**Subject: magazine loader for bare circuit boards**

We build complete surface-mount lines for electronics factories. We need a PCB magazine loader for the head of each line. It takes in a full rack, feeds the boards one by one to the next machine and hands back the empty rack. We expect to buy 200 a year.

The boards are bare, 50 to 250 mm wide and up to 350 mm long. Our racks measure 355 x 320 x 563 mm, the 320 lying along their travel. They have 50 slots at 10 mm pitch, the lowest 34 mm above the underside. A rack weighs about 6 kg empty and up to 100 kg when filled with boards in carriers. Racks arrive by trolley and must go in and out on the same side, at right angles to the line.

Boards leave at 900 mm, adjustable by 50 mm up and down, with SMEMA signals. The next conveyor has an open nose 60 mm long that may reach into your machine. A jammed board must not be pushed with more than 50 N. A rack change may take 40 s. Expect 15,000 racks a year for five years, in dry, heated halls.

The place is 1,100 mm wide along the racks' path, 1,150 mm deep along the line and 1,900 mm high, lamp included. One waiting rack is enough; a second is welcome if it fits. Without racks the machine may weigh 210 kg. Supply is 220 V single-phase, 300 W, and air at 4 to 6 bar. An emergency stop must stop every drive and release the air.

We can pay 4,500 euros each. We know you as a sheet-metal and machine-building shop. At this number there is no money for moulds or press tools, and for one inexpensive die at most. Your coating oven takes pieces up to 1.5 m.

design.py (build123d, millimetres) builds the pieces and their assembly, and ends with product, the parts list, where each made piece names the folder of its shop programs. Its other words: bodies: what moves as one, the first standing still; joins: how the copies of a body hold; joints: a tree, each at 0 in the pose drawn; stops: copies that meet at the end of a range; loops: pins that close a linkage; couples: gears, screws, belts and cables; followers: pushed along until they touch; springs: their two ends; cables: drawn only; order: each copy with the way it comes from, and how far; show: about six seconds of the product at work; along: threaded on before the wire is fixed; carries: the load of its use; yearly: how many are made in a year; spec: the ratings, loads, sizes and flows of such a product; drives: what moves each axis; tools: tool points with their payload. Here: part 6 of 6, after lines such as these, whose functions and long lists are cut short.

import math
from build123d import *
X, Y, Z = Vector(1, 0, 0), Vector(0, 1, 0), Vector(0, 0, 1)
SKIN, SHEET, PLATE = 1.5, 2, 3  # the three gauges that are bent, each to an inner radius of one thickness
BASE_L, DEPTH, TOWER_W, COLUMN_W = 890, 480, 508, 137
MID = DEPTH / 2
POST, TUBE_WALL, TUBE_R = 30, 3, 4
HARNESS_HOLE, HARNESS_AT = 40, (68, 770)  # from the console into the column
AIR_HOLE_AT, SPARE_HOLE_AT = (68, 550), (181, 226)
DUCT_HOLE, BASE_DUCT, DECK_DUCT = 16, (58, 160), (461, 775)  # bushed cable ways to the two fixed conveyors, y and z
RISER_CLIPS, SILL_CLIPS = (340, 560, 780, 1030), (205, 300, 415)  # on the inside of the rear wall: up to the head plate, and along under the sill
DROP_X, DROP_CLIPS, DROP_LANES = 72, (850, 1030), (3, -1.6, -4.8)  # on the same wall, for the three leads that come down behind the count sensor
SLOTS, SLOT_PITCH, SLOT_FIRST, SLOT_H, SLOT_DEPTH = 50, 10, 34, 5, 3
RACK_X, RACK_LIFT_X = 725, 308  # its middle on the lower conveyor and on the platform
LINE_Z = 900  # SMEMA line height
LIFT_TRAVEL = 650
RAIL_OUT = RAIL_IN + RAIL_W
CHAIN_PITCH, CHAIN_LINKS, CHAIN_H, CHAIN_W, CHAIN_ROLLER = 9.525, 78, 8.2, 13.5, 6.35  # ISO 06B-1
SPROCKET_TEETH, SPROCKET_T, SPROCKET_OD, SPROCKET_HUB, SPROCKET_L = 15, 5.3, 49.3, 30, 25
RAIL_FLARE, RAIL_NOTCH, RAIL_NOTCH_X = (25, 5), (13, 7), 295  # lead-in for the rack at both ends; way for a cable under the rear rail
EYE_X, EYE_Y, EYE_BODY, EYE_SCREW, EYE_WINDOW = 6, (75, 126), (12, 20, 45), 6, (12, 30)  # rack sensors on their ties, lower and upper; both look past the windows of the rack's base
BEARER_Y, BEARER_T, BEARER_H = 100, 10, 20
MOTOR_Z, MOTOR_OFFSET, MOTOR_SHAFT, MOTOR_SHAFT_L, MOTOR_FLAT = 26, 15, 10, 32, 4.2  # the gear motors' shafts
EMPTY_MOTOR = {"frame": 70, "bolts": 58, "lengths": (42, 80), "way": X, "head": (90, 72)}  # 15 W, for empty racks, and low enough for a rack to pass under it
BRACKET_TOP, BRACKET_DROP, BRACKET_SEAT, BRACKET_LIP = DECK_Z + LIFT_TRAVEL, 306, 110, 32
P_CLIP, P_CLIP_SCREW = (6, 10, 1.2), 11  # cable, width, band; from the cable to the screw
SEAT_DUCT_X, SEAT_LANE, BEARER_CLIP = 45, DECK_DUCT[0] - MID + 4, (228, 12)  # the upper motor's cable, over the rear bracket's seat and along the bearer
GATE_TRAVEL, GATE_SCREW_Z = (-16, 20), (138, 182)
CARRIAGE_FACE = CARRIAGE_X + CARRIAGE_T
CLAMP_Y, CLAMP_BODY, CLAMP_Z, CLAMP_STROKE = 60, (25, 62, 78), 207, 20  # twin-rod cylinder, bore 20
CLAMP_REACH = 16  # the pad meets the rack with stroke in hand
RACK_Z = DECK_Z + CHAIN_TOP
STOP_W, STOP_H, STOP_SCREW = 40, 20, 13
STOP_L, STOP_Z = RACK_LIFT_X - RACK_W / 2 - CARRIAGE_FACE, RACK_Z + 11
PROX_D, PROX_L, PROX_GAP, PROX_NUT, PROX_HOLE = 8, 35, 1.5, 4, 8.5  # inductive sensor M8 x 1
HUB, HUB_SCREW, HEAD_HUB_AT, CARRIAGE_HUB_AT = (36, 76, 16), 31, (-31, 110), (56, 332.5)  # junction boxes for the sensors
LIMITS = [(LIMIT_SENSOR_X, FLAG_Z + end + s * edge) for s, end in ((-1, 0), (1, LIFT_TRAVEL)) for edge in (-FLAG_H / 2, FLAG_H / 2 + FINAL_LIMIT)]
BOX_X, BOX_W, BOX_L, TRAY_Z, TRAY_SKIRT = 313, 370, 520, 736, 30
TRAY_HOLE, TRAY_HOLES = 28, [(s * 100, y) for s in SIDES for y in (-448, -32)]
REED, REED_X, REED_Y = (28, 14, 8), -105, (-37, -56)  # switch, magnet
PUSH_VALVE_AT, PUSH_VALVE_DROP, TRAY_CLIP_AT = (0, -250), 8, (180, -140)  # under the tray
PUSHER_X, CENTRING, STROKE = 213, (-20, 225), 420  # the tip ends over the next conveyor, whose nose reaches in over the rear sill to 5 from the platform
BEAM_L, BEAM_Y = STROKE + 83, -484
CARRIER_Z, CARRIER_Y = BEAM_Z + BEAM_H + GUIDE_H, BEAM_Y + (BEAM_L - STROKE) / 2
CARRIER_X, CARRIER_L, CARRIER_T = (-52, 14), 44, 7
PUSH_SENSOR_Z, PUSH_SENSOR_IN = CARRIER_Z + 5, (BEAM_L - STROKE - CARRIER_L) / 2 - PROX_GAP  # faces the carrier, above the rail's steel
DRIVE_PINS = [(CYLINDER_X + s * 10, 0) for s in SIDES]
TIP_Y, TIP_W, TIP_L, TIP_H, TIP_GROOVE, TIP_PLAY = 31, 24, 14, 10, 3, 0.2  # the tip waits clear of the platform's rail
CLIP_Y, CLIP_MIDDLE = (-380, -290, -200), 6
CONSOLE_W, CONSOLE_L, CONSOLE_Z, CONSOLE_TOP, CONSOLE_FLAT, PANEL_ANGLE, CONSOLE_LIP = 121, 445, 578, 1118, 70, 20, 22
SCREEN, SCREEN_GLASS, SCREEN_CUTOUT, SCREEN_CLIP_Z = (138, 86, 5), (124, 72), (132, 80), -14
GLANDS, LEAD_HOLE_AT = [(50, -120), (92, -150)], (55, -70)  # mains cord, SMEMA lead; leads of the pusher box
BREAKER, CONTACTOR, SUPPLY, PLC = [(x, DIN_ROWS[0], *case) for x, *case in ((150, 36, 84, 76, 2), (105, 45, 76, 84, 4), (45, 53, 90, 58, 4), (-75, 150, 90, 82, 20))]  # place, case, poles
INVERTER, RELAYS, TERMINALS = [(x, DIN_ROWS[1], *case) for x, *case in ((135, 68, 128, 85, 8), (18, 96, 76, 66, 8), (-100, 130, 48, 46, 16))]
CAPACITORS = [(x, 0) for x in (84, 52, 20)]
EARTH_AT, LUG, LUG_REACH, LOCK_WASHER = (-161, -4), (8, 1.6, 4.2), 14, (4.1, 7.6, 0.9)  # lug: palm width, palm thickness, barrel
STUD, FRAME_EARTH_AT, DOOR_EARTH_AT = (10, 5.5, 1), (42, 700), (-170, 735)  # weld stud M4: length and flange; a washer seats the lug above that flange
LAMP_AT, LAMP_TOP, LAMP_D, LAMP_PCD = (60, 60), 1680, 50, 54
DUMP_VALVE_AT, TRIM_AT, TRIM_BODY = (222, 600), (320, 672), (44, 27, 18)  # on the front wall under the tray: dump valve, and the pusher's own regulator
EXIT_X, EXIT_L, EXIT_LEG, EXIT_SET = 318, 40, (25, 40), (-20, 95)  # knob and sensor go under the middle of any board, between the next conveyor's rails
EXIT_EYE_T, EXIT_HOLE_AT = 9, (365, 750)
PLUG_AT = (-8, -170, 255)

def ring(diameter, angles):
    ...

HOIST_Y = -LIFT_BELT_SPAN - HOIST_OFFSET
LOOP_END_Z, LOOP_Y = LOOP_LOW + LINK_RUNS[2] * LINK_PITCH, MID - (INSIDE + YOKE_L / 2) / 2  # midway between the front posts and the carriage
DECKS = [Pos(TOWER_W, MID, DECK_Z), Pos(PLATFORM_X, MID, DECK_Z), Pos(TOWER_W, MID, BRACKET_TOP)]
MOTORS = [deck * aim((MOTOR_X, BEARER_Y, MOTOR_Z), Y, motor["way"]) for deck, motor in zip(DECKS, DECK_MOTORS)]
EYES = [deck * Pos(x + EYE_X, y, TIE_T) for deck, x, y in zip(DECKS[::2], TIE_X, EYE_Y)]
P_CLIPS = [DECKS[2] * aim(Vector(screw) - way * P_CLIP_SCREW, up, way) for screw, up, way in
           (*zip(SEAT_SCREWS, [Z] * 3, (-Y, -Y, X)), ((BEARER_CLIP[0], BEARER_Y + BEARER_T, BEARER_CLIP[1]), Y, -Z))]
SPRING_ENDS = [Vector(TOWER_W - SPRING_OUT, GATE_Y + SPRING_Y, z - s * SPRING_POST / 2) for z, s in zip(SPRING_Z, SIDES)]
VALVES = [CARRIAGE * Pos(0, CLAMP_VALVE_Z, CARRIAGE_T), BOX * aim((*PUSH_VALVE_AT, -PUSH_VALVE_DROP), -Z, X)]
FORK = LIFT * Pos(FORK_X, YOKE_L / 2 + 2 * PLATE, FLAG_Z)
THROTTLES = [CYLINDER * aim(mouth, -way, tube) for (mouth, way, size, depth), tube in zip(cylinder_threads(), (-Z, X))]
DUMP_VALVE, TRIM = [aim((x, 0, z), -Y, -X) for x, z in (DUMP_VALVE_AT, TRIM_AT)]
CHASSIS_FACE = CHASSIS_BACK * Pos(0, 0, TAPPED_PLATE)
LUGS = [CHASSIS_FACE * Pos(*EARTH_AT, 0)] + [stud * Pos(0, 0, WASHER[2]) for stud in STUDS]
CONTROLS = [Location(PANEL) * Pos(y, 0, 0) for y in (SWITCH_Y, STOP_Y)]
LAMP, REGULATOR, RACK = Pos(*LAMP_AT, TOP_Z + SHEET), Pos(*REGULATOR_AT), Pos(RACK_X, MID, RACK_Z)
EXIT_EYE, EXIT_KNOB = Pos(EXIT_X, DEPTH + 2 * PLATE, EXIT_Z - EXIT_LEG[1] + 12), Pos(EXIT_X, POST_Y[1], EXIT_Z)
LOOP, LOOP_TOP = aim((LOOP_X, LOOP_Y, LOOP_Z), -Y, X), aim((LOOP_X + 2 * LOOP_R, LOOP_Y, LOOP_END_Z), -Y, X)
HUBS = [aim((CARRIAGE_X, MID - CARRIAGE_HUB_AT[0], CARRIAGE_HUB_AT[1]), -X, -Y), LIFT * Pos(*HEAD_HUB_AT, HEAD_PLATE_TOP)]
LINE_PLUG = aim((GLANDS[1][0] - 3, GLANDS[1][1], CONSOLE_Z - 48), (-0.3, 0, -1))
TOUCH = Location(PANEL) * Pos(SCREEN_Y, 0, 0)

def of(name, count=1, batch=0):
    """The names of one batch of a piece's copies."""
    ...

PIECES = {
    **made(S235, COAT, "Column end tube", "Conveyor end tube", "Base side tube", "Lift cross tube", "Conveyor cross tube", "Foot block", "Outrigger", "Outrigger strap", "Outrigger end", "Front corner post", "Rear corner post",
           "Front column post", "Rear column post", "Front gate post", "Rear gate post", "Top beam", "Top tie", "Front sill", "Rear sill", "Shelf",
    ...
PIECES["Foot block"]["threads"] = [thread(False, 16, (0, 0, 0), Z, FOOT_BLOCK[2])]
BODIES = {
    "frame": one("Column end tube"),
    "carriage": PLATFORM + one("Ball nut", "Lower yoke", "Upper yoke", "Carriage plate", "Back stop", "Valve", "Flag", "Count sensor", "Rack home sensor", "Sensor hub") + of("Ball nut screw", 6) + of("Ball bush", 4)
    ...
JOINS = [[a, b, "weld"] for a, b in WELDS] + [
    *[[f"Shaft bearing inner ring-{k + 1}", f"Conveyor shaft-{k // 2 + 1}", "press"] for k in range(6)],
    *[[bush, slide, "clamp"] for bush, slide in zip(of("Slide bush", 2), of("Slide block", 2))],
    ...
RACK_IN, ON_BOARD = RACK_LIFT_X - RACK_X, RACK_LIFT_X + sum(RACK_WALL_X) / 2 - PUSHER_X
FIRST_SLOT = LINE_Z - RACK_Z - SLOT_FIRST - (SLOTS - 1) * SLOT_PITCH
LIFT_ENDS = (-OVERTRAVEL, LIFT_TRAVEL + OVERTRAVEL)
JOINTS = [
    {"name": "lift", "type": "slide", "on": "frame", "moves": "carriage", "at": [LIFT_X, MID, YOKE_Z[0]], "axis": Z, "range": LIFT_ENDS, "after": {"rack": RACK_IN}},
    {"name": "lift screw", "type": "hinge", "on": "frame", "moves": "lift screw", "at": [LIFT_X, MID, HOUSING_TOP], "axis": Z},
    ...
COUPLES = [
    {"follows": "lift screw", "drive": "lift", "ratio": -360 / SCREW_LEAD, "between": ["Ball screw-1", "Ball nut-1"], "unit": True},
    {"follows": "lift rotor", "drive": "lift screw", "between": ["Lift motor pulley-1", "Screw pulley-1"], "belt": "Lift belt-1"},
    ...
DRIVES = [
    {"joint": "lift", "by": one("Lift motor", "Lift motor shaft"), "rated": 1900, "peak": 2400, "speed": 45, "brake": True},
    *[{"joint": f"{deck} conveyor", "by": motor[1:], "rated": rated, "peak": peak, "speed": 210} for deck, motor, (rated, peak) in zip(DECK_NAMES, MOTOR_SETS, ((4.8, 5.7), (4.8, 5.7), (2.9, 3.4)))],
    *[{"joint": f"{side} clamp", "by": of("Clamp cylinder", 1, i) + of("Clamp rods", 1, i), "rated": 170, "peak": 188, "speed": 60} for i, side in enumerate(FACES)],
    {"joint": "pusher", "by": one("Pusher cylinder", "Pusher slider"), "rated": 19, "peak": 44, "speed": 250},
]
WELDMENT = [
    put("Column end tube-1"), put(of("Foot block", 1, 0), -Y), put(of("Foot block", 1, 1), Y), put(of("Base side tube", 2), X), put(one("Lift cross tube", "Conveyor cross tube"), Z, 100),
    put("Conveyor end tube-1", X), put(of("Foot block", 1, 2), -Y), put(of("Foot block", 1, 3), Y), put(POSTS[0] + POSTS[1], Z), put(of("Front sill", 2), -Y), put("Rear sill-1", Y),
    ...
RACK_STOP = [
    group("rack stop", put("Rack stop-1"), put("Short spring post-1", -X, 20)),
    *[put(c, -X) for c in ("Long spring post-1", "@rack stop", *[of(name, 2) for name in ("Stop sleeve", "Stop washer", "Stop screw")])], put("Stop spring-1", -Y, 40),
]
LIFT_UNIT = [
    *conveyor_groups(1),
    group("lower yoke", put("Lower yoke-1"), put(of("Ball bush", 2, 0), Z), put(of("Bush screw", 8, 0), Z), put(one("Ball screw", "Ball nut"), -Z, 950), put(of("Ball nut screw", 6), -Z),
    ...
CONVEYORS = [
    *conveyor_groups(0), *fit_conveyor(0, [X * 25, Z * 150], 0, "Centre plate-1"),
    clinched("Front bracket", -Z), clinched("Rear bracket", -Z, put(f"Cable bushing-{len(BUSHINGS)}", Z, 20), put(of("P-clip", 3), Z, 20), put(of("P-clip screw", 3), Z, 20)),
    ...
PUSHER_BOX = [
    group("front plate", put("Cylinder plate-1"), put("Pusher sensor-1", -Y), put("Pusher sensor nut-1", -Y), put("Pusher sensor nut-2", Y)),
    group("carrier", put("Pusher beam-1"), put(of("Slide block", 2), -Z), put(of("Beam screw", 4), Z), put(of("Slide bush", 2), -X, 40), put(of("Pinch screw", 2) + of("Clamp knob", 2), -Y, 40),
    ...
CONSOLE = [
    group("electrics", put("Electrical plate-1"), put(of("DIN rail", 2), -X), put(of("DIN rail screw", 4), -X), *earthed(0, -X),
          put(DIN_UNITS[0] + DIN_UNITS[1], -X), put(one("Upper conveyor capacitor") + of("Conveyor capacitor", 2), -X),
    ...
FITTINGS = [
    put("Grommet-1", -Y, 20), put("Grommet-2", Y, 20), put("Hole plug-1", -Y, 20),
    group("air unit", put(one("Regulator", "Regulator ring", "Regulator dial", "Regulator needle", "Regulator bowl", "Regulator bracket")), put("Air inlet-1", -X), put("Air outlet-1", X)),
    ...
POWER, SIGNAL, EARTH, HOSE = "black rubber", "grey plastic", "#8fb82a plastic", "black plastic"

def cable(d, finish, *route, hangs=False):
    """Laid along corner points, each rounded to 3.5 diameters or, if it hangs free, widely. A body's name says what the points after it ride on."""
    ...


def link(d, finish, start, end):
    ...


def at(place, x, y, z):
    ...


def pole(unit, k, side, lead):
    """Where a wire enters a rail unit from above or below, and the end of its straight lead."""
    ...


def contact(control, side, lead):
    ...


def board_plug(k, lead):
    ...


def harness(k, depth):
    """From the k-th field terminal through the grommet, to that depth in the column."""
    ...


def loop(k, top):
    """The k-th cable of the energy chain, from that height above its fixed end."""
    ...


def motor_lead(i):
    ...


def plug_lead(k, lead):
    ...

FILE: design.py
def from_hub(k, x, y):
    """From the k-th plug of the head plate's junction box, over to that place behind the plate."""
    top, plug = plug_lead(3 + k, 16 + 3.5 * (2 - k % 3))
    return [plug, top, (x, y, top.Z)]


def drop(k):
    """The place of the k-th lead in the clips behind the count sensor."""
    return DROP_X + DROP_LANES[k], DEPTH - SKIN - CLIP_MIDDLE


def down_wall(k, dz):
    """Down the rear wall in those clips, and over to the rear column post."""
    z = DECK_DUCT[1] + dz
    return [(*drop(k), z), (COLUMN_W - POST - 5, DECK_DUCT[0], z)]


def under_sill(dz, clips=SILL_CLIPS):
    """Through the rear column post, and along the rear wall in its clips."""
    z, wall_y = DECK_DUCT[1] + dz, DEPTH - SKIN - CLIP_MIDDLE
    return [(COLUMN_W + 15, DECK_DUCT[0], z), (clips[0] - 15, wall_y, z), (clips[-1] + 12, wall_y, z)]


def onto_seat(dz):
    """Through the gate post, and up through the rear bracket's seat."""
    x, y, z = TOWER_W + SEAT_DUCT_X - dz, DECK_DUCT[0], DECK_DUCT[1] + dz
    return [(TOWER_W - POST - 12, y, z), (x, y, z), (x, y, BRACKET_TOP + 24 - dz)]


def on_deck(*points):
    return [at(DECKS[2], *point) for point in points]


def box_lead(k):
    """From the k-th terminal of the pusher box out through the console's floor."""
    x, y = [a + b for a, b in zip(LEAD_HOLE_AT, *ring(5.8, [72 * k]))]
    return [*pole(TERMINALS, k, -1, 14), (x, y, CONSOLE_Z + 22), (x, y, 500 + 4 * (k % 2)), (130 - 6 * (k % 2), y, 500 + 4 * (k % 2))]


def bight(s):
    """A lead of the pusher, from the clip under the tray down in a loop that pays out when the pusher is slid across."""
    x, y, z = *TRAY_CLIP_AT, TRAY_Z - SHEET - CLIP_MIDDLE
    return [(x - 30, y + 3 * s, z), (x + 30, y + 3 * s, z), (x + 30 - 3 * s, y + 22 + 3 * s, 578 + 3 * s), (x + 30 - 3 * s, y + 72 + 3 * s, 578 + 3 * s)]


def clipped(x, *heights):
    """Up or down the back of the front wall, through its clips."""
    return [(x, SKIN + CLIP_MIDDLE, z) for z in heights]


def lug_lead(k, lead):
    return [at(LUGS[k], 0, -LUG_REACH - out, LUG[2] / 2) for out in (0, lead)]


def tray_hole(k, x, y):
    return [(BOX_X + TRAY_HOLES[k][0] + x, TRAY_HOLES[k][1] + y, TRAY_Z + z) for z in (-30, 22)]


def clamp_tubes(s):
    """From both ports of the valve to one clamp, past the back stop."""
    side, body = MID + s * (STOP_W / 2 + 4.5), MID + s * (CLAMP_Y - 4.5)
    opens, shuts = [[at(VALVES[0], x, y, 9 - 2 * s) for y in (-23.5, -33)] for x in (-8, 8)]
    return [cable(4, HOSE, "carriage", *shuts, (141, side, 303), (141, side, CLAMP_Z + 55), (141, body, CLAMP_Z + 55)),
            cable(4, HOSE, "carriage", *opens, (116, side, 303), (116, side, 270), (141, side, 248), (141, side, CLAMP_Z + 18), (141, body, CLAMP_Z + 18))]


# Supply: 220 V, 1.4 A through the earth-leakage breaker and the green switch, to the power supply and the main contactor.
#   24 V, 2.5 A from the power supply: PLC, touch screen, sensors, valves, lamp, contactor and relay coils, interface board.
#   220 V through the main contactor: the inverter with the lift's brake, and the conveyor relays.
# Stop circuit, by wire and past the PLC: the stop button, the lid switch and one relay for each final limit lie in series with the main contactor's coil and the dump valve.
#   Any of them stops all motors, lets the brake fall in and vents all three cylinders. The final limits open when tripped.
#   To free the lift, a PLC output bridges these two relays alone while a key on the screen is held, and the lift creeps away from the tripped limit.
# Lift motor (0.7 A) and brake: the inverter (1.4 A) and its brake relay. Conveyor motors (0.3 and 0.2 A, with 2 and 1.5 uF): one relay each, and a second to reverse the platform's.
# PLC inputs, 14 of 24: both position sensors, both final limits, upper rack sensor and exit sensor through the hub on the head plate, which also passes the final limits to their relays;
#   count sensor and rack home sensor through the hub on the carriage; lower rack sensor, both pusher sensors, the main contactor's contact and the inverter's fault direct;
#   board request from the interface board.
# PLC outputs, 15 of 16: lift up, down and creep (3); overtravel release; conveyor relays (4); clamp valve, through the hub on the carriage, and pusher valve (2); lamp colours (3); buzzer; board available.
# Earth: from the cord to the earth terminals; from these to the electrical plate, the inverter, the frame's stud, the door's stud and, by a core of its cable, each motor.
# Air: 4 bar from the regulator through the dump valve to the clamp valve, and through the pusher's own regulator to the pusher valve.
CORD_Y, LOOP_WAYS, HOIST_AXIS = GLANDS[0][1], [LOOP_Y + k * 8 for k in (-1, 0, 1)], MID + HOIST_Y
LOOP_UP_X, CLIP_Z = LOOP_TOP.position.X, P_CLIP[0] / 2 + P_CLIP[2]
HANK = [(x + 4 * k * a, CORD_Y + 16 - 16 * k - 8 * b, z + 10 * k * c) for k in range(3)  # the spare cord, wound in figures of eight
        for x, a, b, z, c in ((-6, -1, 0, 200, 0), (-6, -1, 0, 98, 1), (44, -1, 1, 98, 1), (44, -1, 1, 200, 0), (-16, 1, 1, 330, 0), (-16, 1, 1, 440, -1), (40, 1, 2, 440, -1), (40, 1, 2, 330, 0))]
CONSOLE_WIRES = [
    cable(7, POWER, *pole(TERMINALS, 7, -1, 16), (*GLANDS[0], CONSOLE_Z + 22), (*GLANDS[0], CONSOLE_Z - 50), (12, CORD_Y + 18, 480), (12, CORD_Y + 18, 290), *HANK[:-1],
          (40, PLUG_AT[1], 370), (PLUG_AT[0], PLUG_AT[1], 350), "plug", Vector(PLUG_AT) + Z * 60, hangs=True),
    cable(6, POWER, *board_plug(1, 60), (39, -185, 660), (*GLANDS[1], CONSOLE_Z + 24), (*GLANDS[1], CONSOLE_Z - 36), LINE_PLUG.position),
    link(2.5, EARTH, pole(TERMINALS, 0, 1, 12), lug_lead(0, 14)),
    cable(2.5, EARTH, *pole(TERMINALS, 10, 1, 15), (HARNESS_AT[0] - 15, -150, HARNESS_AT[1]), (HARNESS_AT[0] - 15, 18, HARNESS_AT[1]), *lug_lead(1, 20)[::-1]),
    cable(2.5, EARTH, *pole(TERMINALS, 12, 1, 20), (45, DOOR_EARTH_AT[0], 720), (35, DOOR_EARTH_AT[0], 660), *lug_lead(2, 56)[::-1]),
    cable(5, POWER, *pole(TERMINALS, 15, 1, 14), at(CHASSIS_FACE, -20, -45, 60), at(CHASSIS_FACE, BREAKER[0] + 9, 10, 60), *pole(BREAKER, 1, -1, 14)[::-1]),
    link(5, POWER, pole(BREAKER, 1, 1, 50), contact(CONTROLS[0], -1, 24)),
    link(5, POWER, contact(CONTROLS[0], 1, 22), pole(CONTACTOR, 2, 1, 60)),
    link(4, POWER, pole(CONTACTOR, 1, 1, 25), pole(SUPPLY, 3, 1, 18)),
    link(5, POWER, pole(CONTACTOR, 2, -1, 34), pole(INVERTER, 2, 1, 24)),
    link(5, POWER, pole(CONTACTOR, 0, -1, 40), pole(RELAYS, 7, 1, 55)),
    link(3, SIGNAL, pole(SUPPLY, 0, 1, 20), pole(PLC, 19, 1, 20)),
    link(3, SIGNAL, pole(PLC, 14, 1, 60), contact(CONTROLS[1], 1, 20)),
    link(3, SIGNAL, contact(CONTROLS[1], -1, 16), pole(CONTACTOR, 0, 1, 70)),
    link(5, SIGNAL, pole(PLC, 4, 1, 30), [at(TOUCH, 0, -out, -18) for out in (SCREEN_CUTOUT[1] / 2 - 0.5, SCREEN_CUTOUT[1] / 2 + 16)]),
    link(7, SIGNAL, pole(PLC, 9, -1, 40), pole(TERMINALS, 11, 1, 40)),
    link(5, SIGNAL, pole(PLC, 15, -1, 40), pole(RELAYS, 1, 1, 25)),
    cable(4, SIGNAL, *pole(PLC, 19, -1, 20), at(CHASSIS_FACE, 70, 0, 72), *pole(INVERTER, 0, 1, 16)[::-1]),
    link(3, SIGNAL, pole(RELAYS, 0, 1, 30), pole(CONTACTOR, 1, -1, 16)),
    link(4, SIGNAL, pole(PLC, 12, -1, 36), board_plug(0, 24)),
    link(6, POWER, pole(INVERTER, 3, -1, 23), pole(TERMINALS, 13, -1, 63)),
    link(6, POWER, pole(RELAYS, 3, -1, 22), pole(TERMINALS, 15, -1, 36)),
    *[link(3, POWER, [at(CHASSIS_FACE, x, y - out, 15) for out in (19, 29 + 4 * k)], pole(*end, 1, 14))
      for k, ((x, y), end) in enumerate(zip(CAPACITORS, ((RELAYS, 6), (RELAYS, 4), (RELAYS, 2))))],
]
FIELD_CABLES = [
    cable(7, POWER, *harness(0, 22), (59, 22, 830), *clipped(52, 900, 1290), (52, HOIST_AXIS - 44.4, 1290)),  # lift motor
    cable(5, SIGNAL, *harness(1, 15), (68, 15, 830), *clipped(69.5, 900, 1310), (*LAMP_AT, 1340), at(LAMP, 0, 0, 3)),  # lamp
    cable(4, POWER, *harness(2, 15), (77, 15, 830), *clipped(77, 900, 1320), (77, 55, 1340), (77, 55, 1370), (77, HOIST_AXIS - 31, 1370)),  # brake
    cable(7, SIGNAL, *harness(3, 27), (59, 27, 900), (88, 24, 980), (88, 24, 1200), (115, 62, 1200), (115, 414, 1200), *[at(HUBS[1], -10, y, z) for y, z in ((64, 85), (64, 8), (HUB[1] / 2, 8))]),
    cable(6, POWER, *harness(4, 26), (68, 26, 840), (99, 24, 920), (99, 24, 1180), (120, 78, 1180), (120, 415, 1180), (*drop(0), 1180), *down_wall(0, 3),
          *under_sill(3), *onto_seat(3), *on_deck((80, SEAT_LANE, 21), (120, SEAT_LANE, CLIP_Z), (RAIL_NOTCH_X, SEAT_LANE, CLIP_Z), (RAIL_NOTCH_X, BEARER_Y + BEARER_T + CLIP_Z, CLIP_Z)),
          *[at(P_CLIPS[3], 0, y, CLIP_Z) for y in (-28, 14)], *on_deck((188, BEARER_Y + BEARER_T + CLIP_Z, 35), (186, 30, MOTOR_Z)),
          at(MOTORS[2], MOTOR_OFFSET + (EMPTY_MOTOR["frame"] - 1) / 2, 0, -70)),  # upper conveyor: above the seat and the bearer, clear of the racks that pass under them
    cable(6, POWER, *harness(7, 16), (68, 16, 690), *clipped(76, 610), *clipped(94, 530, 208), (94, BASE_DUCT[0], 208), (94, BASE_DUCT[0], BASE_DUCT[1] - 2), (600, BASE_DUCT[0], BASE_DUCT[1] - 2),
          *motor_lead(0)),  # lower conveyor
    cable(3, SIGNAL, *harness(8, 10), (77, 10, 690), *clipped(84, 610), *clipped(101, 530, 205), (101, BASE_DUCT[0], 205), (101, BASE_DUCT[0], BASE_DUCT[1] + 4), (562, BASE_DUCT[0], BASE_DUCT[1] + 4),
          at(EYES[0], 33, 0, -41), at(EYES[0], 33, 0, 12), at(EYES[0], EYE_BODY[0] / 2, 0, 12)),
    cable(3, SIGNAL, *from_hub(4, *drop(1)), *down_wall(1, -2), *under_sill(-2), *onto_seat(-2),
          *on_deck((75, RAIL_OUT + 2.5, 26), (105, RAIL_OUT + 2.5, 2), (325, RAIL_OUT + 2.5, 2), (325, 150, 2)), at(EYES[1], -38, 0, 12), at(EYES[1], -EYE_BODY[0] / 2, 0, 12)),  # upper rack sensor
    cable(3, SIGNAL, *from_hub(5, *drop(2)), *down_wall(2, -5), *under_sill(-5, SILL_CLIPS[:2]), (340, DECK_DUCT[0], EXIT_HOLE_AT[1]),
          *[(EXIT_HOLE_AT[0], y, EXIT_HOLE_AT[1]) for y in (DECK_DUCT[0], DEPTH + 20)], (EXIT_HOLE_AT[0], DEPTH + 20, 690),
          "exit slide", *[at(EXIT_EYE, 0, EXIT_EYE_T / 2, z) for z in (-140, -5)]),  # exit sensor, with slack for its slide
    *[cable(3, SIGNAL, *from_hub(k, x + lane, DEPTH - SKIN - CLIP_MIDDLE), (x + lane, DEPTH - SKIN - CLIP_MIDDLE, z), *[(x, FORK.position.Y + PROX_GAP + PROX_L + out, z) for out in (4, 0)])
      for k, ((x, z), lane) in enumerate(zip(LIMITS, (-1.6, -4.8, 1.6, 4.8)))],
]
CARRIAGE_CABLES = [
    cable(7, SIGNAL, *harness(6, LOOP_WAYS[0]), *loop(0, 748), (LOOP_UP_X, LOOP_WAYS[0], 367), (66, 69, 367),
          *[at(HUBS[0], x, 0, HUB[2] / 2) for x in (60, HUB[0] / 2)]),  # carriage's junction box: close round the plate's edge, clear of the fixed leads that the lift carries it past
    cable(6, POWER, *harness(5, LOOP_WAYS[1]), *loop(1, HARNESS_AT[1]), (LOOP_UP_X, LOOP_WAYS[1], 348), (118, LOOP_WAYS[1], 395), (118, 125, 395), (115.5, 125, 176), (190, 125, 176), *motor_lead(1)),  # platform conveyor
    cable(3, SIGNAL, "carriage", at(FORK, 0, 14, 5), at(FORK, 0, 14, 80), at(FORK, 0, -16, 80), (28, 400, 350), *plug_lead(0, 21)),  # count sensor
    cable(3, SIGNAL, "carriage", (CARRIAGE_FACE + STOP_L - 1 - PROX_L, MID, STOP_Z), (106, MID, STOP_Z), (84, MID, 297), (84, MID, 332), (70, 211, 332), (33, 211, 332), *plug_lead(1, 16)),  # rack home sensor
    cable(3, POWER, "carriage", *[at(VALVES[0], x, -9, 11) for x in (68, 95)], (80, 335, 345), (22, 320, 315), *plug_lead(2, 27)),  # clamp valve
]
SENSOR_TAIL = [(PUSHER_X, BEAM_Y + PUSH_SENSOR_IN - PROX_L - lead, PUSH_SENSOR_Z) for lead in (11, 0)]
BOX_CABLES = [
    cable(3, POWER, *box_lead(0), *tray_hole(1, -9, 0), (138, -28, TRAY_Z + 22), (138, REED_Y[0], 920), (BOX_X + REED_X - REED[0] / 2, REED_Y[0], 924), hangs=True),  # lid switch
    cable(3, POWER, *box_lead(1), *bight(1), *tray_hole(1, -1, 7), "pusher unit", (226, -20, 790), (226, -20, 822.5), hangs=True),  # end sensor
    cable(3, "#b8961e plastic", *box_lead(2), *bight(-1), *tray_hole(1, -2, -7), "pusher unit", (229, -45, 790), (229, -45, 827), (229, -440, 827), (238, -512, PUSH_SENSOR_Z), *SENSOR_TAIL),
    cable(3, POWER, *box_lead(3), (200, -90, 670), at(VALVES[1], 90, -140, 25), at(VALVES[1], 90, 0, 11), at(VALVES[1], 68, 0, 11), hangs=True),  # pusher valve
    cable(3, POWER, *box_lead(4), (136, -50, 560), at(DUMP_VALVE, 88, 0, 11), at(DUMP_VALVE, 68, 0, 11)),  # dump valve
]
AIR_LINES = [
    link(6, "clear", [at(REGULATOR, 35, 0, z) for z in (17, 38)], [at(DUMP_VALVE, 0, y, 9) for y in (23.5, 55)]),
    cable(6, "clear", at(DUMP_VALVE, -8, -23.5, 9), at(DUMP_VALVE, -8, DUMP_VALVE_AT[1] - TRIM_AT[1], 9), at(TRIM, TRIM_BODY[0] / 2 + 10, 0, 9)),
    cable(6, "clear", at(TRIM, -TRIM_BODY[0] / 2 - 10, 0, 9), at(TRIM, -65, 0, 9), at(TRIM, -65, 0, 80), at(VALVES[1], 0, -100, 70), at(VALVES[1], 0, 48, 52), at(VALVES[1], 0, 48, 9), at(VALVES[1], 0, 23.5, 9)),
    cable(6, "clear", at(DUMP_VALVE, 8, -23.5, 9), at(DUMP_VALVE, 8, -60, 9), (130, -24, 660), (130, -32, AIR_HOLE_AT[1]),
          (AIR_HOLE_AT[0], -32, AIR_HOLE_AT[1]), (AIR_HOLE_AT[0], 24, AIR_HOLE_AT[1]), (60, 24, 660), (60, LOOP_WAYS[2], 748),
          *loop(2, 748), (LOOP_UP_X, LOOP_WAYS[2], 385), at(VALVES[0], LOOP_WAYS[2] - MID, 62, 9), at(VALVES[0], 0, 62, 9), at(VALVES[0], 0, 23.5, 9)),
    *clamp_tubes(-1), *clamp_tubes(1),
    cable(4, HOSE, *[at(VALVES[1], -8, y, 9) for y in (-23.5, -42)], (222, -208, 712), *tray_hole(0, 7, 0), (250, -400, 764), (298, -400, 764), (326, -458, 754), (298, -493, 750), (235, -493, 753),
          "pusher unit", *[at(THROTTLES[0], x, 0, 14) for x in (52, 14)], hangs=True),
    cable(4, HOSE, *[at(VALVES[1], 8, y, 9) for y in (-23.5, -60)], (335, -120, 585), (275, -34, 585), *tray_hole(1, 7, -2), "pusher unit", (238, -32, 790), *[at(THROTTLES[1], x, y, 14) for x, y in ((57, -44.5), (57, 0), (14, 0))]),
]
CABLES = CONSOLE_WIRES + FIELD_CABLES + CARRIAGE_CABLES + BOX_CABLES + AIR_LINES

TURNS = 360 * RACK_IN / (SPROCKET_TEETH * CHAIN_PITCH)  # of a conveyor shaft, for one transfer

product = {
    "name": "PCB magazine loader, 250L frame type",
    "yearly": 200,
    "pieces": PIECES,
    "bodies": BODIES,
    "joins": JOINS,
    "joints": JOINTS,
    "stops": [{"joint": "centring", "at": end, "between": pair} for end, pair in zip(CENTRING, (["Slide bush-1", "Stop collar-1"], ["Slide block-2", "Stop collar-2"]))]
    + [{"joint": "lift", "at": end, "between": pair} for end, pair in zip(LIFT_ENDS, (["Lower yoke-1", "Buffer-1"], ["Upper yoke-1", "Buffer-3"]))]
    + [{"joint": "exit slide", "at": end, "between": ["Slot nut-1", "Exit rail-1"]} for end in EXIT_SET]
    + [{"joint": "rack stop", "at": end, "between": ["Rack stop-1", sleeve]} for end, sleeve in zip(GATE_TRAVEL, ("Stop sleeve-2", "Stop sleeve-1"))]
    + [{"joint": "rack", "at": RACK_IN, "between": ["Rack plate-1", "Back stop-1"]}],
    "loops": [{"between": ["push bar", "slider"], "type": "slot", "at": [PUSHER_X + DRIVE_PINS[1][0], CARRIER_Y, CARRIER_Z + CARRIER_T / 2], "axis": Z, "along": X}],
    "followers": [{"joint": "rack stop", "between": ["Rack stop-1", "Tie-4"], "toward": 1}],
    "springs": [{"copy": "Stop spring-1", "from": ["rack stop", SPRING_ENDS[0]], "to": ["frame", SPRING_ENDS[1]]}],
    "couples": COUPLES,
    "drives": DRIVES,
    "tools": [{"on": "Centre plate-2", "at": [RACK_LIFT_X, MID, RACK_Z], "payload_kg": 100},
              {"on": "Pusher tip-1", "at": [PUSHER_X, TIP_Y, LINE_Z], "payload_kg": 0}],  # the pusher only slides a board
    "carries": [{"on": of("Wear strip", 2, 1), "newtons": 1000}],
    "cables": CABLES,
    # Welding and coating aren't steps of their own: the frame is coated once its walls and outriggers are on, before anything else is fitted. Cables are drawn in before the covers
    "order": WELDMENT + RACK_STOP + LIFT_UNIT + CONVEYORS + PUSHER_BOX + CONSOLE + FITTINGS,
    "show": [
        {"move": {"rack": RACK_IN, "lower conveyor": TURNS, "platform conveyor": TURNS, "centring": ON_BOARD}, "seconds": 1.2},
        {"move": {"front clamp": CLAMP_REACH, "rear clamp": CLAMP_REACH}, "seconds": 0.2},
        *[step for slot in (0, SLOTS - 1) for step in ({"move": {"lift": FIRST_SLOT + slot * SLOT_PITCH}, "seconds": 0.4 + slot / 80},
                                                       {"move": {"pusher": STROKE}, "seconds": 0.5}, {"move": {"pusher": 0}, "seconds": 0.4})],
        {"move": {"lift": LIFT_TRAVEL}, "seconds": 0.3},
        {"move": {"front clamp": 0, "rear clamp": 0}, "seconds": 0.2},
        {"move": {"rack": 0, "platform conveyor": 0, "upper conveyor": -TURNS}, "seconds": 1.2},
    ],
    "spec": {"size": [None, 1000, 1680], "grams": 190000, "volts": 220, "watts": 300},
}
